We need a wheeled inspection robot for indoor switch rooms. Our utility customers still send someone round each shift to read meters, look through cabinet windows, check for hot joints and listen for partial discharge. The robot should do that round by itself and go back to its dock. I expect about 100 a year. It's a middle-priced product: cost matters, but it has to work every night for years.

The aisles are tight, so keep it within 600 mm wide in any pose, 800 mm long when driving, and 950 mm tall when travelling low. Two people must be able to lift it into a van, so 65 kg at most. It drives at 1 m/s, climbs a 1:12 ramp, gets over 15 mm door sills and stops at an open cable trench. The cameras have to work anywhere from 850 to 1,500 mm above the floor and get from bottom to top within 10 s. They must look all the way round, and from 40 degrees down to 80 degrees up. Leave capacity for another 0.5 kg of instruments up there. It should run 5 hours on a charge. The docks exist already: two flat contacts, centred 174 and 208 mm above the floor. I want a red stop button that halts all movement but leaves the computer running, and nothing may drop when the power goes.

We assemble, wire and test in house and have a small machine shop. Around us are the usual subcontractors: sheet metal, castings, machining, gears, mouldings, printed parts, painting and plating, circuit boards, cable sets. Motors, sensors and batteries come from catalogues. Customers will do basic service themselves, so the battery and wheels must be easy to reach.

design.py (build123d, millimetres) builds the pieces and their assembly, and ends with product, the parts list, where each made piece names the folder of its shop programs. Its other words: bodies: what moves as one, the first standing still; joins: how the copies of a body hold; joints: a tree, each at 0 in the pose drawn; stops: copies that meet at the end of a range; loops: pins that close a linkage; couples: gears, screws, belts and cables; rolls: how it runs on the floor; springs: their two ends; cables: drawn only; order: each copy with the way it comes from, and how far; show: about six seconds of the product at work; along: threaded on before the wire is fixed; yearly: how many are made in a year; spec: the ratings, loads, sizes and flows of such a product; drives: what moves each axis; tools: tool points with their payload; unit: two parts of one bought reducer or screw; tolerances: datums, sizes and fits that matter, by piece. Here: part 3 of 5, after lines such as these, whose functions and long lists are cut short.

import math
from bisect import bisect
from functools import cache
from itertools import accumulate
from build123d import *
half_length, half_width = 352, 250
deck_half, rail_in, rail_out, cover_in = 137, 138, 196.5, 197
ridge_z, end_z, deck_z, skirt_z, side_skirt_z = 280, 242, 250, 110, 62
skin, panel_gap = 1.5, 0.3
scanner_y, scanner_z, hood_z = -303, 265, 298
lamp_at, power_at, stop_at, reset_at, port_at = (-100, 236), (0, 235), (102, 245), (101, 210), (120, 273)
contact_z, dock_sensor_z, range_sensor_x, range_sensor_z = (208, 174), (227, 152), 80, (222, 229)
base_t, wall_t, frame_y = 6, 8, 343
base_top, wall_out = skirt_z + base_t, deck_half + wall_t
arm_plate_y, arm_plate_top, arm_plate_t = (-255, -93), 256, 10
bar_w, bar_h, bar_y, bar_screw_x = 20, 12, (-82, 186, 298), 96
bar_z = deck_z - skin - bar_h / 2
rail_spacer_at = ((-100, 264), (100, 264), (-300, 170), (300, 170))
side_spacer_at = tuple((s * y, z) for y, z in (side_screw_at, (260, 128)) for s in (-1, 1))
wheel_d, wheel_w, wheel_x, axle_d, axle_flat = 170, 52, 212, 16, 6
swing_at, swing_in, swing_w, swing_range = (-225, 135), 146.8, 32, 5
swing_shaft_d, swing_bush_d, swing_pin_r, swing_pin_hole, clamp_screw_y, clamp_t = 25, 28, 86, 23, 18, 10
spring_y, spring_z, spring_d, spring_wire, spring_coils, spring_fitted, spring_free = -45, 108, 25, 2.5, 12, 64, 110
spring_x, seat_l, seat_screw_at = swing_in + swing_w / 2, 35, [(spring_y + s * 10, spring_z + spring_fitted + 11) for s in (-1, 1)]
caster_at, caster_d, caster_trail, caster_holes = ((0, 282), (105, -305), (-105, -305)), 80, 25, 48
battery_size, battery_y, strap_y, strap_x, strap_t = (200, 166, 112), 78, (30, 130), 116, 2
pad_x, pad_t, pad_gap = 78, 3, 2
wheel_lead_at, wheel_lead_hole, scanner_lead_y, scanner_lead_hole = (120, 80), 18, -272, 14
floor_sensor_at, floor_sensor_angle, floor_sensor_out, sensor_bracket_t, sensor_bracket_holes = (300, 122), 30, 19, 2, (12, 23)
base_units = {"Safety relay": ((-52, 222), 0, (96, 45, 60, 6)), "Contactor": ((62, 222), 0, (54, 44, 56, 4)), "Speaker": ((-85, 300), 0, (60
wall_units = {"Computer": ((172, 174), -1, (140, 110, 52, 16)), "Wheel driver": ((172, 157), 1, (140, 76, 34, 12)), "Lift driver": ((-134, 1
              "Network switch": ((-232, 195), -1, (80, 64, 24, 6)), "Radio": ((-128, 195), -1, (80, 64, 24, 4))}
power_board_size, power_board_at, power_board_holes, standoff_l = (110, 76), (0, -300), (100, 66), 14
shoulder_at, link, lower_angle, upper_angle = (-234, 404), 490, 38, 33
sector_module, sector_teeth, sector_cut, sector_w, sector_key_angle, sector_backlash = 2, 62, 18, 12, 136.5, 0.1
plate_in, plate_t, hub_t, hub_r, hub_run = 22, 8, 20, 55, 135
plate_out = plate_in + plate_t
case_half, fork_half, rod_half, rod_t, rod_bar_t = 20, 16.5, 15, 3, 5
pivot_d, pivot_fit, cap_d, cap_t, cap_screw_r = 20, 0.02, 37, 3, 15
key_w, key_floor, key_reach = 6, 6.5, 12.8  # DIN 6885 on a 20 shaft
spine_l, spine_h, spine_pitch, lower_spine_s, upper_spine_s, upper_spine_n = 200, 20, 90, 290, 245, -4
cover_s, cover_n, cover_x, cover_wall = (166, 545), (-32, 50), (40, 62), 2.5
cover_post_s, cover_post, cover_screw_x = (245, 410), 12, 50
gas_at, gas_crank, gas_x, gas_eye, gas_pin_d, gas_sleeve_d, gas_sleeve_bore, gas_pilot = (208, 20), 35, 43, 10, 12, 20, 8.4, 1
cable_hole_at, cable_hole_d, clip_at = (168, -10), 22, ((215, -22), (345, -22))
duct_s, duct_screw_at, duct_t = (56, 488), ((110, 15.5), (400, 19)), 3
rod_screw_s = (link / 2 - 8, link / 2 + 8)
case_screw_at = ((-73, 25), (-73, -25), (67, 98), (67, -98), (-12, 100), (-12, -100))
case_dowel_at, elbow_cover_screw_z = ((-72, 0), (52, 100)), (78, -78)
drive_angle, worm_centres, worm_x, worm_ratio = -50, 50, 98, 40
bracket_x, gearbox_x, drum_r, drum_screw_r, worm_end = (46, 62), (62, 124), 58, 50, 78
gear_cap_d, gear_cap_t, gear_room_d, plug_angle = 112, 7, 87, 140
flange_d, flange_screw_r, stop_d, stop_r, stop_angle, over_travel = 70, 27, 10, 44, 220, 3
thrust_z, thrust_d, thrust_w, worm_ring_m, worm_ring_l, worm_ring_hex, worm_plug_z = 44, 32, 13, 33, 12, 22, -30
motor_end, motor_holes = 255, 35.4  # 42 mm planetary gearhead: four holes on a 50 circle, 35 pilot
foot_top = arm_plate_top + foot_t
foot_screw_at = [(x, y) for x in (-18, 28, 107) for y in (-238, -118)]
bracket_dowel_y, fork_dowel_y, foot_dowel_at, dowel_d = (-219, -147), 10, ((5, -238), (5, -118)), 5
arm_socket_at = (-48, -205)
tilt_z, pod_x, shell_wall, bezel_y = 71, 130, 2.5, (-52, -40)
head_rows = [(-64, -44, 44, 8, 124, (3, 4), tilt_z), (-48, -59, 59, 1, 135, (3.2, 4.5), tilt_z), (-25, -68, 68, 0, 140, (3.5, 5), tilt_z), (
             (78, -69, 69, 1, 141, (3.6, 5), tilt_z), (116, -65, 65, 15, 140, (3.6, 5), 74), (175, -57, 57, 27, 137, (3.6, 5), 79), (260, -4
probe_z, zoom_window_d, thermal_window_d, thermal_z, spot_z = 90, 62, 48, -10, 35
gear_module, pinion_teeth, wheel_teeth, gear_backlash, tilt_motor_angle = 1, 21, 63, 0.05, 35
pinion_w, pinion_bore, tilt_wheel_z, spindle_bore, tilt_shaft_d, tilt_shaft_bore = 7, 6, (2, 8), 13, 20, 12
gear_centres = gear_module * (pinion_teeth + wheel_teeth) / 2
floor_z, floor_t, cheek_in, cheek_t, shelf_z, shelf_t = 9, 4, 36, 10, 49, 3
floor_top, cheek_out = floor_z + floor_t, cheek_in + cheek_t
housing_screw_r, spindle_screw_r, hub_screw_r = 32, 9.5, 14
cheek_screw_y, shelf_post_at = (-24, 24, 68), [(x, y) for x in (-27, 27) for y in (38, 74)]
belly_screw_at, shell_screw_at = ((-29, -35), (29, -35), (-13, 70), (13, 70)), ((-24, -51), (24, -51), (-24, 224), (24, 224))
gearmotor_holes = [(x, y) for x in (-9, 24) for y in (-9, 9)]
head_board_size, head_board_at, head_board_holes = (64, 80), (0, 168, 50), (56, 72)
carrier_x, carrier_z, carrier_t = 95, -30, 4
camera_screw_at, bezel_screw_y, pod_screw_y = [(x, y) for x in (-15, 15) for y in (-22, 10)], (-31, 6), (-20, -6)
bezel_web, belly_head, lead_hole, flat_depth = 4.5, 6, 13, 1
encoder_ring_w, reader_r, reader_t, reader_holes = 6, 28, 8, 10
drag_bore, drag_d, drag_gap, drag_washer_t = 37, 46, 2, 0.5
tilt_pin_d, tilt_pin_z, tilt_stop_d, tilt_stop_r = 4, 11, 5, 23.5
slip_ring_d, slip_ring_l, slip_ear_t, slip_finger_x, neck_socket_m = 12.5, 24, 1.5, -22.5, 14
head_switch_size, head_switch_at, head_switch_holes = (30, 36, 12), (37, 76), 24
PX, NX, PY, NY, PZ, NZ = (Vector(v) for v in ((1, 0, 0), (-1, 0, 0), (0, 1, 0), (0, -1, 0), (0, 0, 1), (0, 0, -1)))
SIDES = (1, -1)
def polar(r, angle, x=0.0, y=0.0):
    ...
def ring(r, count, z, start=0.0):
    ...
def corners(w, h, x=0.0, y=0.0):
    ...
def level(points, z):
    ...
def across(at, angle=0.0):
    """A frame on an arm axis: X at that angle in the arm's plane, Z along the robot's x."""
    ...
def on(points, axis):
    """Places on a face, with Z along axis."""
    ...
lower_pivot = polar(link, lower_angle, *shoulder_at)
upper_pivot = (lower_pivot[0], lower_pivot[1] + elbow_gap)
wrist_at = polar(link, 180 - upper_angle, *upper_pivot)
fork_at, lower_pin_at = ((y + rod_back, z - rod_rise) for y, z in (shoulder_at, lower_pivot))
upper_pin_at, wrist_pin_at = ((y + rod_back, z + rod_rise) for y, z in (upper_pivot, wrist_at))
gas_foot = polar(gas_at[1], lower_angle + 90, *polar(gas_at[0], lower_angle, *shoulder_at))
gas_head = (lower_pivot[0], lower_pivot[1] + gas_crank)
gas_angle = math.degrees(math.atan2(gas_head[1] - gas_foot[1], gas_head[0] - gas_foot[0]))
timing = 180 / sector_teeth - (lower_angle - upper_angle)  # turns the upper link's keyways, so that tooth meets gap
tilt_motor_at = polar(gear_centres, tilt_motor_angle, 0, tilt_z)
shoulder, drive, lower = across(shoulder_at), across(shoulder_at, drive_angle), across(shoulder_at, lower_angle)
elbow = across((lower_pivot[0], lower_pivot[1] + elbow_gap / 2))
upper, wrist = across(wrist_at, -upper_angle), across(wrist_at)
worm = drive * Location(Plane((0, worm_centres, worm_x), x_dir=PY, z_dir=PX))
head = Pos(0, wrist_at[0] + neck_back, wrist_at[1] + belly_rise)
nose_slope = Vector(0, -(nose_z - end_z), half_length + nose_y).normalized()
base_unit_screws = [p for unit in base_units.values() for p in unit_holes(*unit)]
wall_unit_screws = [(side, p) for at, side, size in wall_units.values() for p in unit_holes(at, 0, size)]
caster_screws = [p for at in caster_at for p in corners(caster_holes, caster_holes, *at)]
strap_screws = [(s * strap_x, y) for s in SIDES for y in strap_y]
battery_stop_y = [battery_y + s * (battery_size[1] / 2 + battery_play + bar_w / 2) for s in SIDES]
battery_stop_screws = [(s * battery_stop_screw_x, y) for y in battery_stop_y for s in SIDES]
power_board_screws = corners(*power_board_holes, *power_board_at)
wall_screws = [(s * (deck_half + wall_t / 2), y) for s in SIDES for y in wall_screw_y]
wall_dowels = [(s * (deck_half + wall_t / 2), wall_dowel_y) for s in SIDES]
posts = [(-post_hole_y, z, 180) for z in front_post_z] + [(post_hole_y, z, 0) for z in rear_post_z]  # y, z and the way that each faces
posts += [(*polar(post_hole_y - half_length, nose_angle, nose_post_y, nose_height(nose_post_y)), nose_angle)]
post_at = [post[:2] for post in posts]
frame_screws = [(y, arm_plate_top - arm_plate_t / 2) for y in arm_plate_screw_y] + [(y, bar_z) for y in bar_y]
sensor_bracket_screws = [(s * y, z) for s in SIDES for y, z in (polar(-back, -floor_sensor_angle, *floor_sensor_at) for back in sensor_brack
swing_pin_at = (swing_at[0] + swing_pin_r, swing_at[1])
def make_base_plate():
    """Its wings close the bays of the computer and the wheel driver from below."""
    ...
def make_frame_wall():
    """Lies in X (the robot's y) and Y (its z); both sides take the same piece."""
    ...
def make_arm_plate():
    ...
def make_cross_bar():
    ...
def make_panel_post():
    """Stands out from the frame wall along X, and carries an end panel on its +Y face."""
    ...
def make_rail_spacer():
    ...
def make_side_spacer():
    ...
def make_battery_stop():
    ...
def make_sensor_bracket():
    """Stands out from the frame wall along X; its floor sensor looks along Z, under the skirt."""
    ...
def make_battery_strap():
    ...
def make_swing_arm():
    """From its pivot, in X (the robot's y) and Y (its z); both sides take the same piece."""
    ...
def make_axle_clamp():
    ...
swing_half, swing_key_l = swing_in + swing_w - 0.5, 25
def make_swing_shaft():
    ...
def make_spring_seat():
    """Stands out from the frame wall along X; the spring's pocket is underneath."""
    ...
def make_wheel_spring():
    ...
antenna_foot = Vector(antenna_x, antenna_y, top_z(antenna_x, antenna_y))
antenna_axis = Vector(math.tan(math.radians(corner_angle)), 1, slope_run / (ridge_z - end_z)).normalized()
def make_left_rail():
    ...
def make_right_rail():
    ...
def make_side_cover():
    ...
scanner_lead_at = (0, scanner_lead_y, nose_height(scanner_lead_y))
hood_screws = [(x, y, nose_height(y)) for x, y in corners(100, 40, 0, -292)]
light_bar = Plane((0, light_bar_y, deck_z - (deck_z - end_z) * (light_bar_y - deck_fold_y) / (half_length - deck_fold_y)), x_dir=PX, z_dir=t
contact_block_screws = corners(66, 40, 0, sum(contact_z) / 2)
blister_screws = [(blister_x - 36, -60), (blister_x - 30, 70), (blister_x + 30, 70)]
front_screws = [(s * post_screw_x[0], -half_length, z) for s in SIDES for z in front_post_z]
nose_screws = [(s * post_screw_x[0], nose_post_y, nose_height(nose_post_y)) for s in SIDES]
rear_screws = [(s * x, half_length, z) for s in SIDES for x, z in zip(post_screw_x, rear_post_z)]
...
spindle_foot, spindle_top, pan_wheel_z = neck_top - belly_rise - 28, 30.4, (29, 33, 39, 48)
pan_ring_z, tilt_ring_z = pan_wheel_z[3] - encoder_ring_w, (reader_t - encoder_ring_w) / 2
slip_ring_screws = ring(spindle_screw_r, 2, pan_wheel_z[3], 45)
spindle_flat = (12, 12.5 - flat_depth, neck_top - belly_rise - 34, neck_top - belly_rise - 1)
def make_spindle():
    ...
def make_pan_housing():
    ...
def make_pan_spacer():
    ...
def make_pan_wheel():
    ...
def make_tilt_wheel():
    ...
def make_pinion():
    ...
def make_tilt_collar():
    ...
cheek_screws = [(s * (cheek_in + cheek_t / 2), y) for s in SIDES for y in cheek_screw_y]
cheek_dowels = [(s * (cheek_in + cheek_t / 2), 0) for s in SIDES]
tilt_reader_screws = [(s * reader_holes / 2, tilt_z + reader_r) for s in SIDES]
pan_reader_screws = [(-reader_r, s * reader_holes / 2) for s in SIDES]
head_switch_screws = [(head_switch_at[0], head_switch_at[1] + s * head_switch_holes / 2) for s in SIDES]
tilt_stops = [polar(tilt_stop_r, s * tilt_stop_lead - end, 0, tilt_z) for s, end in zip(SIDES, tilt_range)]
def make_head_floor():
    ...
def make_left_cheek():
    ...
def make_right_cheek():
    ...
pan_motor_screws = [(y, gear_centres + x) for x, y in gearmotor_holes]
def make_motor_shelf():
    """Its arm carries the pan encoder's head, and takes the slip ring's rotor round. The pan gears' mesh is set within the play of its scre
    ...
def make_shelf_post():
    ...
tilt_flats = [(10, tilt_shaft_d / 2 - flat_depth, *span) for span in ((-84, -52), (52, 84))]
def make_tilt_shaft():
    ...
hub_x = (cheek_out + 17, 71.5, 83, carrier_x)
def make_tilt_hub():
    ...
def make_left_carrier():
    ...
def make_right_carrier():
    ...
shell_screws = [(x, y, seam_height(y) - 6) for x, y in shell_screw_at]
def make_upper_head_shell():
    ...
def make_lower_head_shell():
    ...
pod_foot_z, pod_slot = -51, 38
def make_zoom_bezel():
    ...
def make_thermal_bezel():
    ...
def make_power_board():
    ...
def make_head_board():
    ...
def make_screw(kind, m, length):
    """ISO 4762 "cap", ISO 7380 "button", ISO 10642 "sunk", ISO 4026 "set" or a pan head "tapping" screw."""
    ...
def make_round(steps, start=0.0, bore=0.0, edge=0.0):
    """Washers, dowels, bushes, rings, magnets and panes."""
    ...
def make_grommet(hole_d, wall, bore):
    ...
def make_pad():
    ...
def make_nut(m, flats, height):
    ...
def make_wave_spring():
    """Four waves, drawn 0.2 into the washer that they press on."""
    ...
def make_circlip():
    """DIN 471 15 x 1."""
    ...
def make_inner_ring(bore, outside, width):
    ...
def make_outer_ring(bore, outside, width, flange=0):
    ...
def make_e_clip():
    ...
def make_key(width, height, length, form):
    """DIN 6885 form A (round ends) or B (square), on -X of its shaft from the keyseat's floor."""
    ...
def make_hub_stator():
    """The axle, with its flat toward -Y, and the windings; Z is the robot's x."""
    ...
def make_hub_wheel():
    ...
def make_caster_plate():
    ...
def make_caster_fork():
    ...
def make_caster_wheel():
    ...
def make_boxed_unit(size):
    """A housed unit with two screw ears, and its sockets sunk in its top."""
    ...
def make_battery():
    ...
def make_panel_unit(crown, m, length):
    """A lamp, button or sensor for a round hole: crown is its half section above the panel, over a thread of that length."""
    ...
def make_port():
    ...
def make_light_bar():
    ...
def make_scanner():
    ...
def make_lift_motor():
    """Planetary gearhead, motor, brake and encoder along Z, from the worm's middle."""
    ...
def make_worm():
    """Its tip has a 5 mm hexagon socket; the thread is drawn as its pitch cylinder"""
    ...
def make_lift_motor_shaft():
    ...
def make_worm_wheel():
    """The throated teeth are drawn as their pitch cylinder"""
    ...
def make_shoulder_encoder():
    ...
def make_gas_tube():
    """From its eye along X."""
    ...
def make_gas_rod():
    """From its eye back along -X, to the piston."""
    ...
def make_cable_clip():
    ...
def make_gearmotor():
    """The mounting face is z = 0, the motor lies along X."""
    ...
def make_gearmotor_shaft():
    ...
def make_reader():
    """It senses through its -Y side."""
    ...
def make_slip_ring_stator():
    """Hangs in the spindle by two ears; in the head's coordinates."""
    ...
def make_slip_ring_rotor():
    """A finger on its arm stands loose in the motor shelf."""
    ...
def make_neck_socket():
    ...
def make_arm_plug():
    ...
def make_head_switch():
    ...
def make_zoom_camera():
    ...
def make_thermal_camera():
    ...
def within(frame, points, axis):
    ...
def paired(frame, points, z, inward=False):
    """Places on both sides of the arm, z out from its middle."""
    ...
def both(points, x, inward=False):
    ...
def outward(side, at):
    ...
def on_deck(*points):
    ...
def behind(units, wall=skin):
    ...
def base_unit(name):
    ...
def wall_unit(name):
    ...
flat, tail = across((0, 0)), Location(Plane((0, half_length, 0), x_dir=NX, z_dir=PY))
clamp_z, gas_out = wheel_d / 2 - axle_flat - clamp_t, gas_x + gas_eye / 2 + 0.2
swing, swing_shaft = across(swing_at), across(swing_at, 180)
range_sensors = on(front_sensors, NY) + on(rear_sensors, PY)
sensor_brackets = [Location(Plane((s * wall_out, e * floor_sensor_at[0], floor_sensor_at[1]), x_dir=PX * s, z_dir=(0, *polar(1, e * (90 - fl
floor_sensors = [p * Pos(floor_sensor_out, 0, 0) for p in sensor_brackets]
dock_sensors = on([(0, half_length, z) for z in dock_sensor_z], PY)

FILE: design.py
antennas = [Location(Plane((s * antenna_foot.X, antenna_foot.Y, antenna_foot.Z), z_dir=(s * antenna_axis.X, antenna_axis.Y, antenna_axis.Z))) for s in SIDES]
lower_rod, upper_rod = across(fork_at, lower_angle), across(wrist_pin_at, -upper_angle)
lower_shaft, upper_shaft = lower * Pos(link, 0), upper * Pos(link, 0) * Rot(0, 0, timing)
tilt = head * across((0, tilt_z), tilt_motor_angle)
tilt_wheel, tilt_collar = tilt * Pos(0, 0, cheek_out), head * across((0, tilt_z), -90) * Rot(180, 0, 0) * Pos(0, 0, cheek_out)
tilt_hubs = [head * across((0, tilt_z), -90) * Rot(90 - 90 * s, 0, 0) for s in SIDES]
pan_motor = head * Location(Plane((0, gear_centres, shelf_z + shelf_t), x_dir=PY, z_dir=NZ))
spine_clip = upper * Location(Plane((upper_spine_s - spine_pitch, upper_spine_n + spine_h / 2, 0), x_dir=NX, z_dir=PY))
wrist_clip = wrist * Location(Plane(wrist_clip_screw, x_dir=PZ.cross(wrist_back_way), z_dir=wrist_back_way))
pan_drag, tilt_drag = head * Rot(180, 0, 0), tilt * Pos(0, 0, cheek_out)
neck = head * Pos(0, 0, spindle_foot)
pods = [head * Pos(s * pod_x, 0, tilt_z) for s in SIDES]
probe = within(head, [(0, head_rows[-1][0], probe_z)], PY)[0]
HANDS, CASTERS = (("left", 1), ("right", -1)), list(zip(("rear", "left", "right"), caster_at))
ROD_PINS = (("base", [fork_at]), ("elbow", [lower_pin_at, upper_pin_at]), ("wrist", [wrist_pin_at]))
KEYED = (("lower link", lower_shaft), ("upper link", upper_shaft))
CAPS = (("lower link", lower, [(link, 90)]), ("upper link", upper, [(link, 90), (0, 0)]))
PINIONS = (("pan pinion", head * Pos(0, gear_centres, pan_wheel_z[1] - 0.5) * Rot(0, 0, 90)), ("tilt pinion", tilt * Pos(gear_centres, 0, cheek_out + 1.5)))

places = {  # piece: {body: its copies' places}
    # Frame
    "Base plate": {"base": [Pos(0, 0, skirt_z)]},
    "Frame wall": {"base": [flat * Pos(0, 0, x) for x in (deck_half, -wall_out)]},
    "Wall screw": {"base": on(level(wall_screws, skirt_z), NZ)},
    "Wall dowel": {"base": on(level(wall_dowels, skirt_z), PZ)},
    "Arm plate": {"base": [Pos(0, 0, arm_plate_top - arm_plate_t)]},
    "Cross bar": {"base": [Pos(0, y, bar_z) for y in bar_y]},
    "Panel post": {"base": [Pos(s * deck_half, y, z) * Rot(facing, 180 * (s > 0), 0) for s in SIDES for y, z, facing in posts]},
    "Post screw": {"base": both(post_at, wall_out)},
    "Frame screw": {"base": both(frame_screws, wall_out)},
    "Rail spacer": {"base": both(rail_spacer_at, wall_out)},
    "Side spacer": {"base": both(side_spacer_at, wall_out)},
    "Spacer screw": {"base": both(rail_spacer_at[2:] + side_spacer_at, deck_half, inward=True)},
    "Flush spacer screw": {"base": both(rail_spacer_at[:2], deck_half, inward=True)},
    # Running gear
    "Swing arm": {"swing arms": [swing * Pos(0, 0, x) for x in (swing_in, -swing_in - swing_w)]},
    "Swing bush": {"base": both([swing_at], wall_out, inward=True)},
    "Swing shaft": {"swing arms": [swing_shaft]},
    "Swing key": {"swing arms": [swing_shaft * Pos(-key_floor, 0, s * spring_x) for s in SIDES]},
    "Swing washer": {"swing arms": both([swing_at], swing_in + swing_w)},
    "Swing bolt": {"swing arms": both([swing_at], swing_in + swing_w + 2)},
    "Swing stop pin": {"swing arms": both([swing_pin_at], deck_half)},
    "Wheel spring": {"base": [Pos(s * spring_x, spring_y, spring_z) for s in SIDES]},
    "Spring seat": {"base": [Pos(s * wall_out, spring_y, spring_z + spring_fitted) * Rot(0, 0, 90 - 90 * s) for s in SIDES]},
    "Seat screw": {"base": both(seat_screw_at, wall_out + 23)},
    "Hub motor stator": {"swing arms": [outward(s, (0, wheel_d / 2)) for s in SIDES]},
    "Hub motor wheel": {f"{side} wheel": [outward(s, (0, wheel_d / 2))] for side, s in HANDS},
    "Axle clamp": {"swing arms": [Pos(s * spring_x, 0, clamp_z) for s in SIDES]},
    "Clamp screw": {"swing arms": on([(s * spring_x, k * clamp_screw_y, clamp_z) for s in SIDES for k in SIDES], NZ)},
    "Caster plate": {"base": [Pos(*at) for at in caster_at]},
    "Caster fork": {f"{name} caster fork": [Pos(*at)] for name, at in CASTERS},
    "Caster wheel": {f"{name} caster wheel": [across((y + caster_trail, caster_d / 2)) * Pos(0, 0, x)] for name, (x, y) in CASTERS},
    "Caster screw": {"base": on(level(caster_screws, skirt_z - 3), NZ)},
    # Electrics
    "Battery": {"base": [Pos(0, battery_y, base_top)]},
    "Battery strap": {"base": [Pos(0, y, base_top) for y in strap_y]},
    "Battery pad": {"base": [Pos(s * pad_x, y, base_top + battery_size[2] + pad_gap) for y in strap_y for s in SIDES]},
    "Battery stop": {"base": [Pos(0, y, base_top) for y in battery_stop_y]},
    "Battery stop screw": {"base": on(level(battery_stop_screws, base_top + bar_h), PZ)},
    "Wheel lead grommet": {"base": [Pos(s * wheel_lead_at[0], wheel_lead_at[1], skirt_z) for s in SIDES]},
    "Computer": {"base": [wall_unit("Computer")]},
    "Wheel driver": {"base": [wall_unit("Wheel driver")]},
    "Lift driver": {"base": [wall_unit("Lift driver")]},
    "Safety relay": {"base": [base_unit("Safety relay")]},
    "Contactor": {"base": [base_unit("Contactor")]},
    "Speaker": {"base": [base_unit("Speaker")]},
    "Gas sensor": {"base": [base_unit("Gas sensor")]},
    "Unit screw": {"base": on(level(base_unit_screws + strap_screws, base_top + 2), PZ)},
    "Board standoff": {"base": on(level(power_board_screws, skirt_z), PZ)},
    "Power board": {"base": [Pos(*power_board_at, skirt_z + standoff_l) * Rot(0, 0, 180)]},
    "Power board screw": {"base": on(level(power_board_screws, skirt_z + standoff_l + 1.6), PZ)},
    "Network switch": {"base": [wall_unit("Network switch")]},
    "Radio": {"base": [wall_unit("Radio")]},
    "Wall unit screw": {"base": [outward(side, at) * Pos(0, 0, wall_out + 2) for side, at in wall_unit_screws]},
    "Sensor bracket": {"base": sensor_brackets},
    "Sensor bracket screw": {"base": both(sensor_bracket_screws, wall_out + sensor_bracket_t)},
    "Floor sensor": {"base": floor_sensors},
    "Arm socket": {"base": on(level([arm_socket_at], arm_plate_top), PZ)},
    "Arm plug": {"base": on(level([arm_socket_at], arm_plate_top), PZ)},
    # Body panels and what they carry
    "Left rail": {"base": [Pos()]},
    "Right rail": {"base": [Pos()]},
    "Rail screw": {"base": both(rail_spacer_at, rail_out)},
    "Side cover": {"base": [Rot(0, 0, 0), Rot(0, 0, 180)]},
    "Side cover screw": {"base": both(side_spacer_at, half_width)},
    "Front panel": {"base": [Pos()]},
    "Scanner grommet": {"base": on([scanner_lead_at], -nose_slope)},
    "Rear panel": {"base": [Pos()]},
    "Deck hatch": {"base": [Pos(0, 0, deck_z - skin)]},
    "Panel screw": {"base": on(level(hatch_screws + [(s * bar_screw_x, bar_y[2]) for s in SIDES], deck_z), PZ) + on(front_screws, NY) + on(nose_screws, nose_slope) + on(rear_screws, PY)},
    "Blister": {"base": [Pos(0, 0, deck_z)]},
    "Blister screw": {"base": on(level(blister_screws, deck_z - skin), NZ)},
    "Scanner hood": {"base": [Pos()]},
    "Hood screw": {"base": on([Vector(p) - nose_slope * skin for p in hood_screws], -nose_slope)},
    "Laser scanner": {"base": [Pos(0, scanner_y, scanner_z)]},
    "Laser scanner cap": {"base": [Pos(0, scanner_y, scanner_z)]},
    "Scanner screw": {"base": on(scanner_screws, NZ)},
    "Range sensor": {"base": range_sensors[:2]},
    "Tail range sensor": {"base": range_sensors[2:]},
    "Dock sensor": {"base": dock_sensors},
    "Status lamp": {"base": on_deck(lamp_at)},
    "Power button": {"base": on_deck(power_at)},
    "Stop button": {"base": on_deck(stop_at)},
    "Reset button": {"base": on_deck(reset_at)},
    "Service port": {"base": on_deck(port_at)},
    "Light bar": {"base": [Location(light_bar)]},
    "Antenna base": {"base": antennas},
    "Antenna whip": {"base": antennas},
    "Sensor nut": {"base": behind(range_sensors + dock_sensors + antennas) + behind(floor_sensors, sensor_bracket_t)},
    "Button nut": {"base": behind(on_deck(stop_at, reset_at, port_at))},
    "Lamp nut": {"base": behind(on_deck(lamp_at, power_at)), "head": behind([probe], shell_wall)},
    "Contact block": {"base": [tail]},
    "Charging bar": {"base": [tail * Pos(0, z, 3) for z in contact_z]},
    "Charging bar washer": {"base": within(tail, level(contact_screws, -4), NZ)},
    "Charging bar screw": {"base": within(tail, level(contact_screws, -4.5), NZ)},
    "Contact block screw": {"base": within(tail, level(contact_block_screws, -skin), NZ)},
    # Shoulder
    "Arm foot": {"base": [Pos(0, 0, arm_plate_top)]},
    "Foot bolt": {"base": on(level(foot_screw_at, foot_top), PZ)},
    "Foot dowel": {"base": on(level(bracket_dowels + fork_dowels, foot_top - 8) + level(foot_dowel_at, arm_plate_top - 8), PZ)},
    "Shoulder bracket": {"base": [shoulder]},
    "Rod fork": {"base": [across(fork_at)]},
    "Bracket screw": {"base": on(level(bracket_screws + fork_screws, arm_plate_top + 6.5), NZ)},
    "Shoulder stop pin": {"base": [shoulder * Pos(*polar(stop_r, stop_angle), bracket_x[0] - 9)]},
    "Main bearing inner ring": {"lower link": [shoulder * Pos(0, 0, bracket_x[1] - 11)]},
    "Main bearing outer ring": {"base": [shoulder * Pos(0, 0, bracket_x[1] - 11)]},
    "Gearbox case": {"base": [drive]},
    "Gearbox screw": {"base": within(drive, ring(drum_screw_r, 6, bracket_x[0] + 6.5), NZ)},
    "Grease plug": {"base": within(drive, [plug_at], plug_axis)},
    "Worm plug": {"base": within(worm, [(0, 0, worm_plug_z - 0.5)], NZ)},
    "Worm": {"worm": [worm]},
    "Worm tip bearing": {"base": [worm * Pos(0, 0, -24)]},
    "Worm thrust bearing inner ring": {"worm": [worm * Pos(0, 0, thrust_z)]},
    "Worm thrust bearing outer ring": {"base": [worm * Pos(0, 0, thrust_z)]},
    "Worm circlip": {"worm": [worm * Pos(0, 0, thrust_z + thrust_w)]},
    "Worm ring": {"base": [worm * Pos(0, 0, thrust_z + thrust_w)]},
    "Lift motor": {"base": [worm]},
    "Lift motor shaft": {"worm": [worm]},
    "Lift motor screw": {"base": within(worm, level(corners(motor_holes, motor_holes), worm_end + 5), PZ)},
    "Motor sleeve": {"base": [worm]},
    "Sleeve screw": {"base": within(worm, sleeve_screws, PZ)},
    "Output shaft": {"lower link": [lower]},
    "Wheel spacer": {"lower link": [lower * Pos(0, 0, gearbox_x[0] + 3)]},
    "Worm wheel key": {"lower link": [lower * Pos(-wheel_keyseat[1], 0, worm_x)]},
    "Worm wheel": {"lower link": [lower]},
    "Bearing spacer": {"lower link": [lower * Pos(0, 0, worm_x + 14)]},
    "Cap bearing inner ring": {"lower link": [shoulder * Pos(0, 0, gearbox_x[1] - 10)]},
    "Cap bearing outer ring": {"base": [shoulder * Pos(0, 0, gearbox_x[1] - 10)]},
    "Gearbox cap": {"base": [drive]},
    "Gearbox cap screw": {"base": within(drive, ring(drum_screw_r, 6, gearbox_x[1] + gear_cap_t), PZ)},
    "Magnet plate": {"lower link": [lower * Pos(0, 0, gearbox_x[1] + 2)]},
    "Magnet plate screw": {"lower link": within(lower, ring(8.5, 3, gearbox_x[1] + 6), PZ)},
    "Encoder magnet": {"lower link": [lower * Pos(0, 0, gearbox_x[1] + 4)]},
    "Shoulder encoder": {"base": [drive * Pos(0, 0, gearbox_x[1] + gear_cap_t)]},
    "Encoder screw": {"base": within(drive, [(x, y, z + 1.5) for x, y, z in encoder_screws], PZ)},
    # Lower link
    "Main plate": {"lower link": [lower]},
    "Short plate": {"lower link": [lower]},
    "Hub screw": {"lower link": within(lower, ring(flange_screw_r, 6, plate_in + 6.5), NZ)},
    "Spine": {"lower link": [lower * Pos(lower_spine_s, 0)], "upper link": [upper * Pos(upper_spine_s, upper_spine_n)]},
    "Lower spine screw": {"lower link": paired(lower, lower_spine_screws, plate_out)},
    "Cover post": {"lower link": [lower * Pos(*at, s * plate_out) * Rot(0, 90 - 90 * s, 0) for s in SIDES for at in cover_posts]},
    "Cover post screw": {"lower link": paired(lower, cover_posts, plate_in, inward=True)},
    "Left link cover": {"lower link": [lower]},
    "Right link cover": {"lower link": [lower]},
    "Link cover screw": {"lower link": within(lower, [(at, cover_n[0], s * cover_screw_x) for s in SIDES for at in cover_post_s], NY)},
    "Cable clip": {"lower link": [lower * Pos(*at, plate_out) for at in clip_at], "upper link": [spine_clip], "wrist": [wrist_clip]},
    "Clip screw": {"lower link": within(lower, level(clip_at, plate_out + 1.5), PZ), "upper link": [spine_clip * Pos(0, 0, 1.5)], "wrist": [wrist_clip * Pos(0, 0, 1.5)]},
    "Gas spring tube": {f"{side} gas tube": [across(gas_foot, gas_angle) * Pos(0, 0, s * gas_x)] for side, s in HANDS},
    "Gas spring rod": {f"{side} gas rod": [across(gas_head, gas_angle) * Pos(0, 0, s * gas_x)] for side, s in HANDS},
    "Short gas sleeve": {"lower link": paired(lower, [gas_at], 0)},
    "Long gas sleeve": {"elbow": both([gas_head], 0)},
    "Gas spring washer": {"lower link": paired(lower, [gas_at], gas_out), "elbow": both([gas_head], gas_out)},
    "Short gas screw": {"lower link": paired(lower, [gas_at], gas_out + 1.6)},
    "Long gas screw": {"elbow": both([gas_head], gas_out + 1.6)},
    # Rods
    "Lower rod": {"lower rod": [lower_rod]},
    "Upper rod": {"upper rod": [upper_rod * Pos(0, 0, x) for x in (rod_half - rod_bar_t, -rod_half)]},
    "Rod block": {"upper rod": [upper_rod * Pos(link / 2, 0)]},
    "Rod block screw": {"upper rod": paired(upper_rod, [(s, 0) for s in rod_screw_s], rod_half)},
    "Rod bush": {body: paired(rod, [(0, 0), (link, 0)], rod_half, inward=True) for body, rod in (("lower rod", lower_rod), ("upper rod", upper_rod))},
    "Rod pin": {body: on([(-case_half, *at) for at in pins], PX) for body, pins in ROD_PINS},
    "Rod pin clip": {body: [across(at) * Pos(0, 0, case_half + 0.12) for at in pins] for body, pins in ROD_PINS},
    # Elbow, upper link and wrist
    "Left elbow case": {"elbow": [elbow]},
    "Right elbow case": {"elbow": [elbow]},
    "Case dowel": {"elbow": within(elbow, level(case_dowel_at, -6), PZ)},
    "Case screw": {"elbow": within(elbow, level(case_screw_at, 10 - case_half), NZ)},
    "Elbow cover": {"elbow": [elbow]},
    "Elbow cover screw": {"elbow": [within(elbow, [p + axis * (2.4 * axis.X)], axis)[0] for p, axis in zip(elbow_cover_screws, cover_screw_axis)]},
    "Elbow bearing inner ring": {"lower link": both([lower_pivot], bearing_in), "upper link": both([upper_pivot], bearing_in)},
    "Elbow bearing outer ring": {"elbow": both([lower_pivot], bearing_in) + both([upper_pivot], bearing_in)},
    "Pivot shaft": {"lower link": [lower_shaft], "upper link": [upper_shaft, upper]},
    "Sector": {"lower link": [lower_shaft * Rot(0, 0, 180 - sector_key_angle)], "upper link": [upper_shaft * Rot(0, 0, sector_key_angle - 180) * Rot(180, 0, 0)]},
    "Sector key": {body: [shaft * Pos(-key_floor, 0, 0)] for body, shaft in KEYED},
    "Link key": {body: [shaft * Pos(-key_floor, 0, s * (plate_in + plate_t / 2)) for s in SIDES] for body, shaft in KEYED},
    "Pivot spacer": {"lower link": both([lower_pivot], sector_w / 2) + both([lower_pivot], bearing_in + 7),
                     "upper link": both([upper_pivot], sector_w / 2) + both([upper_pivot], bearing_in + 7) + both([wrist_at], bearing_in + 7)},
    "Pivot cap": {body: [frame * Pos(at, 0, s * plate_out) * Rot(0, 0, turn) * Rot(90 - 90 * s, 0, 0) for at, turn in caps for s in SIDES] for body, frame, caps in CAPS},
    "Pivot screw": {body: [p for at, _ in caps for p in paired(frame, [(at, 0)], plate_out + cap_t)] for body, frame, caps in CAPS},
    "Pivot cap screw": {body: [p for cap in caps for p in paired(frame, cap_screws(*cap), plate_out + cap_t)] for body, frame, caps in CAPS},
    "Left upper plate": {"upper link": [upper]},
    "Right upper plate": {"upper link": [upper]},
    "Upper spine screw": {"upper link": paired(upper, upper_spine_screws[:2], plate_out - 2) + paired(upper, upper_spine_screws[2:], plate_out)},
    "Cable duct": {"upper link": [wrist]},
    "Duct screw": {"upper link": within(upper, level(duct_screw_at, plate_out + duct_t), PZ)},
    "Wrist bracket": {"wrist": [wrist]},
    "Wrist bearing inner ring": {"upper link": both([wrist_at], bearing_in)},
    "Wrist bearing outer ring": {"wrist": both([wrist_at], bearing_in)},
    "Wrist spacer": {"upper link": [wrist * Pos(0, 0, -bearing_in)]},
    "Neck screw": {"wrist": within(wrist, [(x, y, -spindle_flat[1] - 8) for x, y, _ in neck_screws], NZ)},
    # Head
    "Spindle": {"wrist": [head]},
    "Pan bearing inner ring": {"wrist": [head * Pos(0, 0, z) for z in (3, 22)]},
    "Pan bearing outer ring": {"head": [head * Pos(0, 0, z) for z in (3, 22)]},
    "Pan spacer": {"wrist": [head * Pos(0, 0, 10)]},
    "Pan housing": {"head": [head]},
    "Pan wheel": {"wrist": [head * Rot(0, 0, 90)]},

    "Pan wheel screw": {"wrist": within(head, ring(spindle_screw_r, 4, pan_wheel_z[3]), PZ)},
    "Drag spring": {"head": [pan_drag, tilt_drag]},
    "Drag washer": {"wrist": [pan_drag * Pos(0, 0, drag_gap - drag_washer_t)], "pods": [tilt_drag * Pos(0, 0, drag_gap - drag_washer_t)]},
    "Slip ring stator": {"wrist": [head]},
    "Slip ring rotor": {"head": [head]},
    "Slip ring screw": {"wrist": within(head, [(x, y, z + slip_ear_t) for x, y, z in slip_ring_screws], PZ)},
    "Neck socket": {"wrist": [neck]},
    "Neck plug": {"wrist": [neck]},
    "Encoder ring": {"wrist": [head * Pos(0, 0, pan_ring_z)], "pods": [tilt_collar * Pos(0, 0, tilt_ring_z)]},
    "Head floor": {"head": [head * Pos(0, 0, floor_z)]},
    "Housing screw": {"head": within(head, ring(housing_screw_r, 4, floor_top, 45), PZ)},
    "Left cheek": {"head": [head * flat]},
    "Right cheek": {"head": [head * flat]},
    "Cheek screw": {"head": within(head, level(cheek_screws, floor_z), NZ)},
    "Cheek dowel": {"head": within(head, level(cheek_dowels, floor_z), PZ)},
    "Shelf post": {"head": within(head, level(shelf_post_at, floor_top), PZ)},
    "Shelf post screw": {"head": within(head, level(shelf_post_at, floor_z), NZ)},
    "Motor shelf": {"head": [head * Pos(0, 0, shelf_z)]},
    "Shelf screw": {"head": within(head, level(shelf_post_at + pan_reader_screws, shelf_z + shelf_t), PZ)},
    "Head motor": {"head": [pan_motor, head * across(tilt_motor_at) * Pos(0, 0, cheek_in)]},
    "Head motor shaft": {"pan pinion": [pan_motor], "tilt pinion": [tilt * Pos(gear_centres, 0, cheek_in)]},
    "Pan motor screw": {"head": within(head, level(pan_motor_screws, shelf_z), NZ)},
    "Tilt motor screw": {"head": within(head * across(tilt_motor_at), level(gearmotor_holes, cheek_out), PZ)},
    "Pinion": {body: [frame] for body, frame in PINIONS},
    "Pinion screw": {body: within(frame, [(6.5, 0, 10.5)], PX) for body, frame in PINIONS},
    "Encoder head": {"head": [head * Pos(-reader_r, 0, shelf_z - reader_t) * Rot(0, 0, 90), head * flat * Pos(0, tilt_z + reader_r, -cheek_out - reader_t)]},
    "Encoder head screw": {"head": within(head * flat, level(tilt_reader_screws, -cheek_in), PZ)},
    "Head switch": {"head": [head * flat * Pos(*head_switch_at, -cheek_in)]},
    "Head switch screw": {"head": within(head * flat, level(head_switch_screws, head_switch_size[2] - cheek_in), PZ)},
    "Tilt bearing inner ring": {"pods": paired(tilt, [(0, 0)], cheek_out - 7)},
    "Tilt bearing outer ring": {"head": paired(tilt, [(0, 0)], cheek_out - 7)},
    "Tilt shaft": {"pods": [head * across((0, tilt_z), -90)]},
    "Tilt wheel": {"pods": [tilt_wheel]},
    "Tilt collar": {"pods": [tilt_collar]},
    "Tilt pin": {"pods": within(tilt_collar, [(0, -tilt_shaft_d / 2 - 0.2, tilt_pin_z)], NY)},
    "Tilt stop pin": {"head": within(head * flat, level(tilt_stops, -cheek_in), NZ)},
    "Collar screw": {"pods": within(tilt_hubs[0], [(tilt_flats[0][1] + 6, 0, s * (cheek_out + 12.5)) for s in SIDES], PX)},
    "Tilt hub": {"pods": tilt_hubs},
    "Tilt hub screw": {"pods": [p for frame in tilt_hubs for p in within(frame, [(tilt_flats[0][1] + 16, 0, (hub_x[1] + hub_x[2]) / 2)], PX)]},
    "Head board": {"head": [head * Pos(*head_board_at)]},
    "Head board screw": {"head": within(head, level(corners(*head_board_holes, *head_board_at[:2]), head_board_at[2] + 1.6), PZ)},
    "Lower head shell": {"head": [head]},
    "Belly screw": {"head": within(head, level(belly_screw_at, belly_head - 1), NZ)},
    "Upper head shell": {"head": [head]},
    "Head shell screw": {"head": within(head, shell_screws, NZ)},
    "Discharge probe": {"head": [probe]},
    # Camera pods
    "Left carrier": {"pods": pods[:1]},
    "Right carrier": {"pods": pods[1:]},
    "Carrier screw": {"pods": paired(head * across((0, tilt_z)), [p[:2] for p in ring(hub_screw_r, 4, 0, 45)], carrier_x + carrier_t)},
    "Pod grommet": {"pods": both([(head.position.Y, head.position.Z + tilt_z)], carrier_x + carrier_t, inward=True)},
    "Zoom camera": {"pods": pods[:1]},
    "Thermal camera": {"pods": pods[1:]},
    "Camera screw": {"pods": [p for pod in pods for p in within(pod, level(camera_screw_at, carrier_z - carrier_t), NZ)]},
    "Zoom bezel": {"pods": pods[:1]},
    "Thermal bezel": {"pods": pods[1:]},
    "Bezel screw": {"pods": [p for pod in pods for p in within(pod, [(0, y, carrier_z - carrier_t - bezel_web) for y in bezel_screw_y], NZ)]},
    "Zoom window": {"pods": within(pods[0], [(0, bezel_y[0] + 0.2, 0)], PY)},
    "Thermal window": {"pods": within(pods[1], [(0, bezel_y[0] + 0.2, thermal_z)], PY)},
    "Spot lamp": {"pods": within(pods[1], [(0, bezel_y[0], spot_z)], PY)},
    "Left pod shell": {"pods": pods[:1]},
    "Right pod shell": {"pods": pods[1:]},
    "Pod screw": {"pods": [p for pod in pods for p in within(pod, [(0, y, pod_foot_z - 3) for y in pod_screw_y], NZ)]},
}


def spots(name):
    return [p for group in places[name].values() for p in group]


if __name__ == "__main__":
    assembly = Compound(children=[
        *[p * make_base_plate() for p in spots("Base plate")],  # Base plate
        *[p * make_frame_wall() for p in spots("Frame wall")],  # Frame wall
        *[p * make_screw("cap", 4, 16) for p in spots("Wall screw")],  # Wall screw
        *[p * make_round(((4, 12),), edge=0.4) for p in spots("Wall dowel")],  # Wall dowel
        *[p * make_arm_plate() for p in spots("Arm plate")],  # Arm plate
        *[p * make_cross_bar() for p in spots("Cross bar")],  # Cross bar
        *[p * make_panel_post() for p in spots("Panel post")],  # Panel post
        *[p * make_screw("cap", 5, 20) for p in spots("Post screw")],  # Post screw
        *[p * make_screw("cap", 5, 20) for p in spots("Frame screw")],  # Frame screw
        *[p * make_rail_spacer() for p in spots("Rail spacer")],  # Rail spacer
        *[p * make_side_spacer() for p in spots("Side spacer")],  # Side spacer
        *[p * make_screw("button", 4, 16) for p in spots("Spacer screw")],  # Spacer screw
        *[p * make_screw("sunk", 4, 16) for p in spots("Flush spacer screw")],  # Flush spacer screw
        *[p * make_swing_arm() for p in spots("Swing arm")],  # Swing arm
        *[p * make_round(((35, 0), (swing_bush_d, 10)), -1.5, swing_shaft_d + 0.06) for p in spots("Swing bush")],  # Swing bush
        *[p * make_swing_shaft() for p in spots("Swing shaft")],  # Swing shaft
        *[p * make_key(6, 6, swing_key_l, "A") for p in spots("Swing key")],  # Swing key
        *[p * make_round(((24, 2),), bore=8.4) for p in spots("Swing washer")],  # Swing washer
        *[p * make_screw("cap", 8, 16) for p in spots("Swing bolt")],  # Swing bolt
        *[p * make_round(((8, 30),), edge=0.6) for p in spots("Swing stop pin")],  # Swing stop pin
        *[p * make_wheel_spring() for p in spots("Wheel spring")],  # Wheel spring
        *[p * make_spring_seat() for p in spots("Spring seat")],  # Spring seat
        *[p * make_screw("cap", 6, 30) for p in spots("Seat screw")],  # Seat screw
        *[p * make_hub_stator() for p in spots("Hub motor stator")],  # Hub motor stator
        *[p * make_hub_wheel() for p in spots("Hub motor wheel")],  # Hub motor wheel
        *[p * make_axle_clamp() for p in spots("Axle clamp")],  # Axle clamp
        *[p * make_screw("cap", 6, 20) for p in spots("Clamp screw")],  # Clamp screw
        *[p * make_caster_plate() for p in spots("Caster plate")],  # Caster plate
        *[p * make_caster_fork() for p in spots("Caster fork")],  # Caster fork
        *[p * make_caster_wheel() for p in spots("Caster wheel")],  # Caster wheel
        *[p * make_screw("button", 6, 10) for p in spots("Caster screw")],  # Caster screw
        *[p * make_battery() for p in spots("Battery")],  # Battery
        *[p * make_battery_strap() for p in spots("Battery strap")],  # Battery strap
        *[p * make_pad() for p in spots("Battery pad")],  # Battery pad
        *[p * make_battery_stop() for p in spots("Battery stop")],  # Battery stop
        *[p * make_screw("cap", 5, 20) for p in spots("Battery stop screw")],  # Battery stop screw
        *[p * make_grommet(wheel_lead_hole, base_t, 12) for p in spots("Wheel lead grommet")],  # Wheel lead grommet
        *[p * make_boxed_unit(wall_units["Computer"][2]) for p in spots("Computer")],  # Computer
        *[p * make_boxed_unit(wall_units["Wheel driver"][2]) for p in spots("Wheel driver")],  # Wheel driver
        *[p * make_boxed_unit(wall_units["Lift driver"][2]) for p in spots("Lift driver")],  # Lift driver
        *[p * make_boxed_unit(base_units["Safety relay"][2]) for p in spots("Safety relay")],  # Safety relay
        *[p * make_boxed_unit(base_units["Contactor"][2]) for p in spots("Contactor")],  # Contactor
        *[p * make_boxed_unit(base_units["Speaker"][2]) for p in spots("Speaker")],  # Speaker
        *[p * make_boxed_unit(base_units["Gas sensor"][2]) for p in spots("Gas sensor")],  # Gas sensor
        *[p * make_screw("button", 4, 8) for p in spots("Unit screw")],  # Unit screw
        *[p * make_round(((4.2, standoff_l),), bore=3) for p in spots("Board standoff")],  # Board standoff
        *[p * make_power_board() for p in spots("Power board")],  # Power board
        *[p * make_screw("button", 3, 8) for p in spots("Power board screw")],  # Power board screw
        *[p * make_boxed_unit(wall_units["Network switch"][2]) for p in spots("Network switch")],  # Network switch
        *[p * make_boxed_unit(wall_units["Radio"][2]) for p in spots("Radio")],  # Radio
        *[p * make_screw("button", 4, 8) for p in spots("Wall unit screw")],  # Wall unit screw
        *[p * make_sensor_bracket() for p in spots("Sensor bracket")],  # Sensor bracket
        *[p * make_screw("button", 4, 8) for p in spots("Sensor bracket screw")],  # Sensor bracket screw
        *[p * make_panel_unit(((7, 0), (7, 2), (0, 2)), 12, 22) for p in spots("Floor sensor")],  # Floor sensor
        *[p * make_round(((12, 0), (17, 3.5), (12, 14)), -10) for p in spots("Arm socket")],  # Arm socket
        *[p * make_arm_plug() for p in spots("Arm plug")],  # Arm plug
        *[p * make_left_rail() for p in spots("Left rail")],  # Left rail
        *[p * make_right_rail() for p in spots("Right rail")],  # Right rail
        *[p * make_screw("button", 4, 8) for p in spots("Rail screw")],  # Rail screw
        *[p * make_side_cover() for p in spots("Side cover")],  # Side cover
        *[p * make_screw("button", 4, 8) for p in spots("Side cover screw")],  # Side cover screw
        *[p * make_front_panel() for p in spots("Front panel")],  # Front panel
        *[p * make_grommet(scanner_lead_hole, skin, 11) for p in spots("Scanner grommet")],  # Scanner grommet
        *[p * make_rear_panel() for p in spots("Rear panel")],  # Rear panel
        *[p * make_deck_hatch() for p in spots("Deck hatch")],  # Deck hatch
        *[p * make_screw("button", 4, 8) for p in spots("Panel screw")],  # Panel screw
        *[p * make_blister() for p in spots("Blister")],  # Blister
        *[p * make_screw("tapping", 2.9, 9.5) for p in spots("Blister screw")],  # Blister screw
        *[p * make_scanner_hood() for p in spots("Scanner hood")],  # Scanner hood
        *[p * make_screw("tapping", 2.9, 9.5) for p in spots("Hood screw")],  # Hood screw
        *[p * make_scanner() for p in spots("Laser scanner")],  # Laser scanner
        *[p * make_round(((42, 70),), 63, edge=1.5) for p in spots("Laser scanner cap")],  # Laser scanner cap
        *[p * make_screw("cap", 3, 8) for p in spots("Scanner screw")],  # Scanner screw
        *[p * make_panel_unit(((7, 0), (7, 1.5), (0, 1.5)), 12, 22) for p in spots("Range sensor")],  # Range sensor
        *[p * make_panel_unit(((7, 0), (7, 1.5), (0, 1.5)), 12, 22) for p in spots("Tail range sensor")],  # Tail range sensor
        *[p * make_panel_unit(((7, 0), (7, 3), (0, 4)), 12, 22) for p in spots("Dock sensor")],  # Dock sensor
        *[p * make_panel_unit(((28, 0), (28, 5), (26, 5), (26, 24, 17), (0, 26)), 22, 22) for p in spots("Status lamp")],  # Status lamp
        *[p * make_panel_unit(((17, 0), (17, 2.5, 1.5), (0, 3)), 22, 30) for p in spots("Power button")],  # Power button
        *[p * make_panel_unit(((9, 0), (9, 12), (13, 12), (13, 21, 4), (0, 22)), 16, 32) for p in spots("Stop button")],  # Stop button
        *[p * make_panel_unit(((11, 0), (10, 2), (7, 2), (7, 3), (0, 3)), 16, 26) for p in spots("Reset button")],  # Reset button
        *[p * make_port() for p in spots("Service port")],  # Service port
        *[p * make_light_bar() for p in spots("Light bar")],  # Light bar
        *[p * make_panel_unit(((11, 0), (11, 4), (7, 6), (7, 12), (0, 12)), 12, 12) for p in spots("Antenna base")],  # Antenna base
        *[p * make_round(((10, 42), (6, 72), (2, 120), (4.5, 134), (2, 186), (4.5, 200), (2, 244), (4, 252)), 12) for p in spots("Antenna whip")],  # Antenna whip
        *[p * make_nut(12, 16, 3) for p in spots("Sensor nut")],  # Sensor nut
        *[p * make_nut(16, 19, 3) for p in spots("Button nut")],  # Button nut
        *[p * make_nut(22, 26, 3) for p in spots("Lamp nut")],  # Lamp nut
        *[p * make_contact_block() for p in spots("Contact block")],  # Contact block
        *[p * make_charging_bar() for p in spots("Charging bar")],  # Charging bar
        *[p * make_round(((9, 0.5),), bore=4.3) for p in spots("Charging bar washer")],  # Charging bar washer
        *[p * make_screw("cap", 4, 12) for p in spots("Charging bar screw")],  # Charging bar screw
        *[p * make_screw("tapping", 2.9, 9.5) for p in spots("Contact block screw")],  # Contact block screw
        *[p * make_arm_foot() for p in spots("Arm foot")],  # Arm foot
        *[p * make_screw("cap", 8, 20) for p in spots("Foot bolt")],  # Foot bolt
        *[p * make_round(((dowel_d, 16),), edge=0.5) for p in spots("Foot dowel")],  # Foot dowel
        *[p * make_shoulder_bracket() for p in spots("Shoulder bracket")],  # Shoulder bracket
        *[p * make_rod_fork() for p in spots("Rod fork")],  # Rod fork
        *[p * make_screw("cap", 6, 20) for p in spots("Bracket screw")],  # Bracket screw
        *[p * make_round(((stop_d, 24),), edge=1) for p in spots("Shoulder stop pin")],  # Shoulder stop pin
        *[p * make_inner_ring(35, 62, 14) for p in spots("Main bearing inner ring")],  # Main bearing inner ring
        *[p * make_outer_ring(35, 62, 14) for p in spots("Main bearing outer ring")],  # Main bearing outer ring
        *[p * make_gearbox_case() for p in spots("Gearbox case")],  # Gearbox case
        *[p * make_screw("cap", 6, 20) for p in spots("Gearbox screw")],  # Gearbox screw
        *[p * make_screw("button", 5, 8) for p in spots("Grease plug")],  # Grease plug
        *[p * make_screw("set", 8, 6) for p in spots("Worm plug")],  # Worm plug
        *[p * make_worm() for p in spots("Worm")],  # Worm
        *[p * make_round(((13, 8),), bore=9.03) for p in spots("Worm tip bearing")],  # Worm tip bearing
        *[p * make_inner_ring(15, thrust_d, thrust_w) for p in spots("Worm thrust bearing inner ring")],  # Worm thrust bearing inner ring
        *[p * make_outer_ring(15, thrust_d, thrust_w) for p in spots("Worm thrust bearing outer ring")],  # Worm thrust bearing outer ring
        *[p * make_circlip() for p in spots("Worm circlip")],  # Worm circlip
        *[p * make_worm_ring() for p in spots("Worm ring")],  # Worm ring
        *[p * make_lift_motor() for p in spots("Lift motor")],  # Lift motor
        *[p * make_lift_motor_shaft() for p in spots("Lift motor shaft")],  # Lift motor shaft
        *[p * make_screw("cap", 3, 12) for p in spots("Lift motor screw")],  # Lift motor screw
        *[p * make_motor_sleeve() for p in spots("Motor sleeve")],  # Motor sleeve
        *[p * make_screw("button", 3, 8) for p in spots("Sleeve screw")],  # Sleeve screw
        *[p * make_output_shaft() for p in spots("Output shaft")],  # Output shaft
        *[p * make_wheel_spacer() for p in spots("Wheel spacer")],  # Wheel spacer
        *[p * make_key(8, 7, 25, "A") for p in spots("Worm wheel key")],  # Worm wheel key
        *[p * make_worm_wheel() for p in spots("Worm wheel")],  # Worm wheel
        *[p * make_bearing_spacer() for p in spots("Bearing spacer")],  # Bearing spacer
        *[p * make_inner_ring(25, 47, 12) for p in spots("Cap bearing inner ring")],  # Cap bearing inner ring
        *[p * make_outer_ring(25, 47, 12) for p in spots("Cap bearing outer ring")],  # Cap bearing outer ring
        *[p * make_gearbox_cap() for p in spots("Gearbox cap")],  # Gearbox cap
        *[p * make_screw("sunk", 4, 14) for p in spots("Gearbox cap screw")],  # Gearbox cap screw
        *[p * make_magnet_plate() for p in spots("Magnet plate")],  # Magnet plate
        *[p * make_screw("sunk", 3, 10) for p in spots("Magnet plate screw")],  # Magnet plate screw
        *[p * make_round(((6, 2),)) for p in spots("Encoder magnet")],  # Encoder magnet
        *[p * make_shoulder_encoder() for p in spots("Shoulder encoder")],  # Shoulder encoder
        *[p * make_screw("button", 3, 8) for p in spots("Encoder screw")],  # Encoder screw
        *[p * make_main_plate() for p in spots("Main plate")],  # Main plate
        *[p * make_short_plate() for p in spots("Short plate")],  # Short plate
        *[p * make_screw("cap", 6, 16) for p in spots("Hub screw")],  # Hub screw
        *[p * make_spine() for p in spots("Spine")],  # Spine
        *[p * make_screw("sunk", 5, 16) for p in spots("Lower spine screw")],  # Lower spine screw
        *[p * make_cover_post() for p in spots("Cover post")],  # Cover post
        *[p * make_screw("sunk", 4, 16) for p in spots("Cover post screw")],  # Cover post screw
        *[p * make_left_link_cover() for p in spots("Left link cover")],  # Left link cover
        *[p * make_right_link_cover() for p in spots("Right link cover")],  # Right link cover
        *[p * make_screw("button", 3, 10) for p in spots("Link cover screw")],  # Link cover screw
        *[p * make_cable_clip() for p in spots("Cable clip")],  # Cable clip
        *[p * make_screw("button", 4, 8) for p in spots("Clip screw")],  # Clip screw
        *[p * make_gas_tube() for p in spots("Gas spring tube")],  # Gas spring tube
        *[p * make_gas_rod() for p in spots("Gas spring rod")],  # Gas spring rod
        *[p * make_short_gas_sleeve() for p in spots("Short gas sleeve")],  # Short gas sleeve
        *[p * make_long_gas_sleeve() for p in spots("Long gas sleeve")],  # Long gas sleeve
        *[p * make_round(((16, 1.6),), bore=8.4) for p in spots("Gas spring washer")],  # Gas spring washer
        *[p * make_screw("cap", 8, 30) for p in spots("Short gas screw")],  # Short gas screw
        *[p * make_screw("cap", 8, 40) for p in spots("Long gas screw")],  # Long gas screw
        *[p * make_lower_rod() for p in spots("Lower rod")],  # Lower rod
        *[p * make_upper_rod() for p in spots("Upper rod")],  # Upper rod
        *[p * make_rod_block() for p in spots("Rod block")],  # Rod block
        *[p * make_screw("button", 3, 10) for p in spots("Rod block screw")],  # Rod block screw
        *[p * make_round(((15, 0), (10, 3)), -1, 8) for p in spots("Rod bush")],  # Rod bush
        *[p * make_rod_pin() for p in spots("Rod pin")],  # Rod pin
        *[p * make_e_clip() for p in spots("Rod pin clip")],  # Rod pin clip
        *[p * make_left_elbow_case() for p in spots("Left elbow case")],  # Left elbow case
        *[p * make_right_elbow_case() for p in spots("Right elbow case")],  # Right elbow case
        *[p * make_round(((4, 12),), edge=0.4) for p in spots("Case dowel")],  # Case dowel
        *[p * make_screw("cap", 4, 20) for p in spots("Case screw")],  # Case screw
        *[p * make_elbow_cover() for p in spots("Elbow cover")],  # Elbow cover
        *[p * make_screw("button", 3, 8) for p in spots("Elbow cover screw")],  # Elbow cover screw
        *[p * make_inner_ring(20, 32, 7) for p in spots("Elbow bearing inner ring")],  # Elbow bearing inner ring
        *[p * make_outer_ring(20, 32, 7) for p in spots("Elbow bearing outer ring")],  # Elbow bearing outer ring
        *[p * make_pivot_shaft() for p in spots("Pivot shaft")],  # Pivot shaft
        *[p * make_sector() for p in spots("Sector")],  # Sector
        *[p * make_key(6, 6, 12, "B") for p in spots("Sector key")],  # Sector key
        *[p * make_key(6, 6, 8, "B") for p in spots("Link key")],  # Link key
        *[p * make_pivot_spacer() for p in spots("Pivot spacer")],  # Pivot spacer
        *[p * make_pivot_cap() for p in spots("Pivot cap")],  # Pivot cap
        *[p * make_screw("button", 6, 12) for p in spots("Pivot screw")],  # Pivot screw
        *[p * make_screw("button", 3, 8) for p in spots("Pivot cap screw")],  # Pivot cap screw
        *[p * make_left_upper_plate() for p in spots("Left upper plate")],  # Left upper plate
        *[p * make_right_upper_plate() for p in spots("Right upper plate")],  # Right upper plate
        *[p * make_screw("sunk", 5, 16) for p in spots("Upper spine screw")],  # Upper spine screw
        *[p * make_cable_duct() for p in spots("Cable duct")],  # Cable duct
        *[p * make_screw("button", 3, 10) for p in spots("Duct screw")],  # Duct screw
        *[p * make_wrist_bracket() for p in spots("Wrist bracket")],  # Wrist bracket
        *[p * make_inner_ring(20, 32, 7) for p in spots("Wrist bearing inner ring")],  # Wrist bearing inner ring
        *[p * make_outer_ring(20, 32, 7, 35) for p in spots("Wrist bearing outer ring")],  # Wrist bearing outer ring
        *[p * make_wrist_spacer() for p in spots("Wrist spacer")],  # Wrist spacer
        *[p * make_screw("set", 5, 8) for p in spots("Neck screw")],  # Neck screw
        *[p * make_spindle() for p in spots("Spindle")],  # Spindle
        *[p * make_inner_ring(25, 37, 7) for p in spots("Pan bearing inner ring")],  # Pan bearing inner ring
        *[p * make_outer_ring(25, 37, 7) for p in spots("Pan bearing outer ring")],  # Pan bearing outer ring
        *[p * make_pan_spacer() for p in spots("Pan spacer")],  # Pan spacer
        *[p * make_pan_housing() for p in spots("Pan housing")],  # Pan housing
        *[p * make_pan_wheel() for p in spots("Pan wheel")],  # Pan wheel
        *[p * make_screw("cap", 3, 25) for p in spots("Pan wheel screw")],  # Pan wheel screw
        *[p * make_wave_spring() for p in spots("Drag spring")],  # Drag spring
        *[p * make_round(((drag_d, drag_washer_t),), bore=drag_bore) for p in spots("Drag washer")],  # Drag washer
        *[p * make_slip_ring_stator() for p in spots("Slip ring stator")],  # Slip ring stator
        *[p * make_slip_ring_rotor() for p in spots("Slip ring rotor")],  # Slip ring rotor
        *[p * make_screw("button", 3, 6) for p in spots("Slip ring screw")],  # Slip ring screw
        *[p * make_neck_socket() for p in spots("Neck socket")],  # Neck socket
        *[p * make_round(((12, -2), (8.96, 6)), -28, edge=0.3) for p in spots("Neck plug")],  # Neck plug
        *[p * make_round(((40, encoder_ring_w),), bore=30.04) for p in spots("Encoder ring")],  # Encoder ring
        *[p * make_head_floor() for p in spots("Head floor")],  # Head floor
        *[p * make_screw("button", 4, 10) for p in spots("Housing screw")],  # Housing screw
        *[p * make_left_cheek() for p in spots("Left cheek")],  # Left cheek
        *[p * make_right_cheek() for p in spots("Right cheek")],  # Right cheek
        *[p * make_screw("sunk", 4, 12) for p in spots("Cheek screw")],  # Cheek screw
        *[p * make_round(((4, 12),), edge=0.4) for p in spots("Cheek dowel")],  # Cheek dowel
        *[p * make_shelf_post() for p in spots("Shelf post")],  # Shelf post
        *[p * make_screw("sunk", 3, 10) for p in spots("Shelf post screw")],  # Shelf post screw
        *[p * make_motor_shelf() for p in spots("Motor shelf")],  # Motor shelf
        *[p * make_screw("button", 3, 8) for p in spots("Shelf screw")],  # Shelf screw
        *[p * make_gearmotor() for p in spots("Head motor")],  # Head motor
        *[p * make_gearmotor_shaft() for p in spots("Head motor shaft")],  # Head motor shaft
        *[p * make_screw("sunk", 3, 8) for p in spots("Pan motor screw")],  # Pan motor screw
        *[p * make_screw("sunk", 3, 16) for p in spots("Tilt motor screw")],  # Tilt motor screw
        *[p * make_pinion() for p in spots("Pinion")],  # Pinion
        *[p * make_screw("set", 3, 4) for p in spots("Pinion screw")],  # Pinion screw
        *[p * make_reader() for p in spots("Encoder head")],  # Encoder head
        *[p * make_screw("button", 3, 16) for p in spots("Encoder head screw")],  # Encoder head screw
        *[p * make_head_switch() for p in spots("Head switch")],  # Head switch
        *[p * make_screw("button", 3, 20) for p in spots("Head switch screw")],  # Head switch screw
        *[p * make_inner_ring(20, 32, 7) for p in spots("Tilt bearing inner ring")],  # Tilt bearing inner ring
        *[p * make_outer_ring(20, 32, 7) for p in spots("Tilt bearing outer ring")],  # Tilt bearing outer ring
        *[p * make_tilt_shaft() for p in spots("Tilt shaft")],  # Tilt shaft
        *[p * make_tilt_wheel() for p in spots("Tilt wheel")],  # Tilt wheel
        *[p * make_tilt_collar() for p in spots("Tilt collar")],  # Tilt collar
        *[p * make_round(((tilt_pin_d, 16),), edge=0.4) for p in spots("Tilt pin")],  # Tilt pin
        *[p * make_round(((tilt_stop_d, 24),), edge=0.5) for p in spots("Tilt stop pin")],  # Tilt stop pin
        *[p * make_screw("set", 4, 6) for p in spots("Collar screw")],  # Collar screw
        *[p * make_tilt_hub() for p in spots("Tilt hub")],  # Tilt hub
        *[p * make_screw("set", 5, 16) for p in spots("Tilt hub screw")],  # Tilt hub screw
        *[p * make_head_board() for p in spots("Head board")],  # Head board
        *[p * make_screw("tapping", 2.9, 9.5) for p in spots("Head board screw")],  # Head board screw
        *[p * make_lower_head_shell() for p in spots("Lower head shell")],  # Lower head shell
        *[p * make_screw("button", 4, 8) for p in spots("Belly screw")],  # Belly screw
        *[p * make_upper_head_shell() for p in spots("Upper head shell")],  # Upper head shell
        *[p * make_screw("tapping", 2.9, 16) for p in spots("Head shell screw")],  # Head shell screw
        *[p * make_panel_unit(((16.5, 0), (16.5, 15), (14, 18), (11, 18), (11, 15), (0, 15)), 22, 20) for p in spots("Discharge probe")],  # Discharge probe
        *[p * make_left_carrier() for p in spots("Left carrier")],  # Left carrier
        *[p * make_right_carrier() for p in spots("Right carrier")],  # Right carrier
        *[p * make_screw("button", 3, 10) for p in spots("Carrier screw")],  # Carrier screw
        *[p * make_grommet(lead_hole, carrier_t, 9) for p in spots("Pod grommet")],  # Pod grommet
        *[p * make_zoom_camera() for p in spots("Zoom camera")],  # Zoom camera
        *[p * make_thermal_camera() for p in spots("Thermal camera")],  # Thermal camera
        *[p * make_screw("button", 3, 8) for p in spots("Camera screw")],  # Camera screw
        *[p * make_zoom_bezel() for p in spots("Zoom bezel")],  # Zoom bezel
        *[p * make_thermal_bezel() for p in spots("Thermal bezel")],  # Thermal bezel
        *[p * make_screw("cap", 3, 8) for p in spots("Bezel screw")],  # Bezel screw
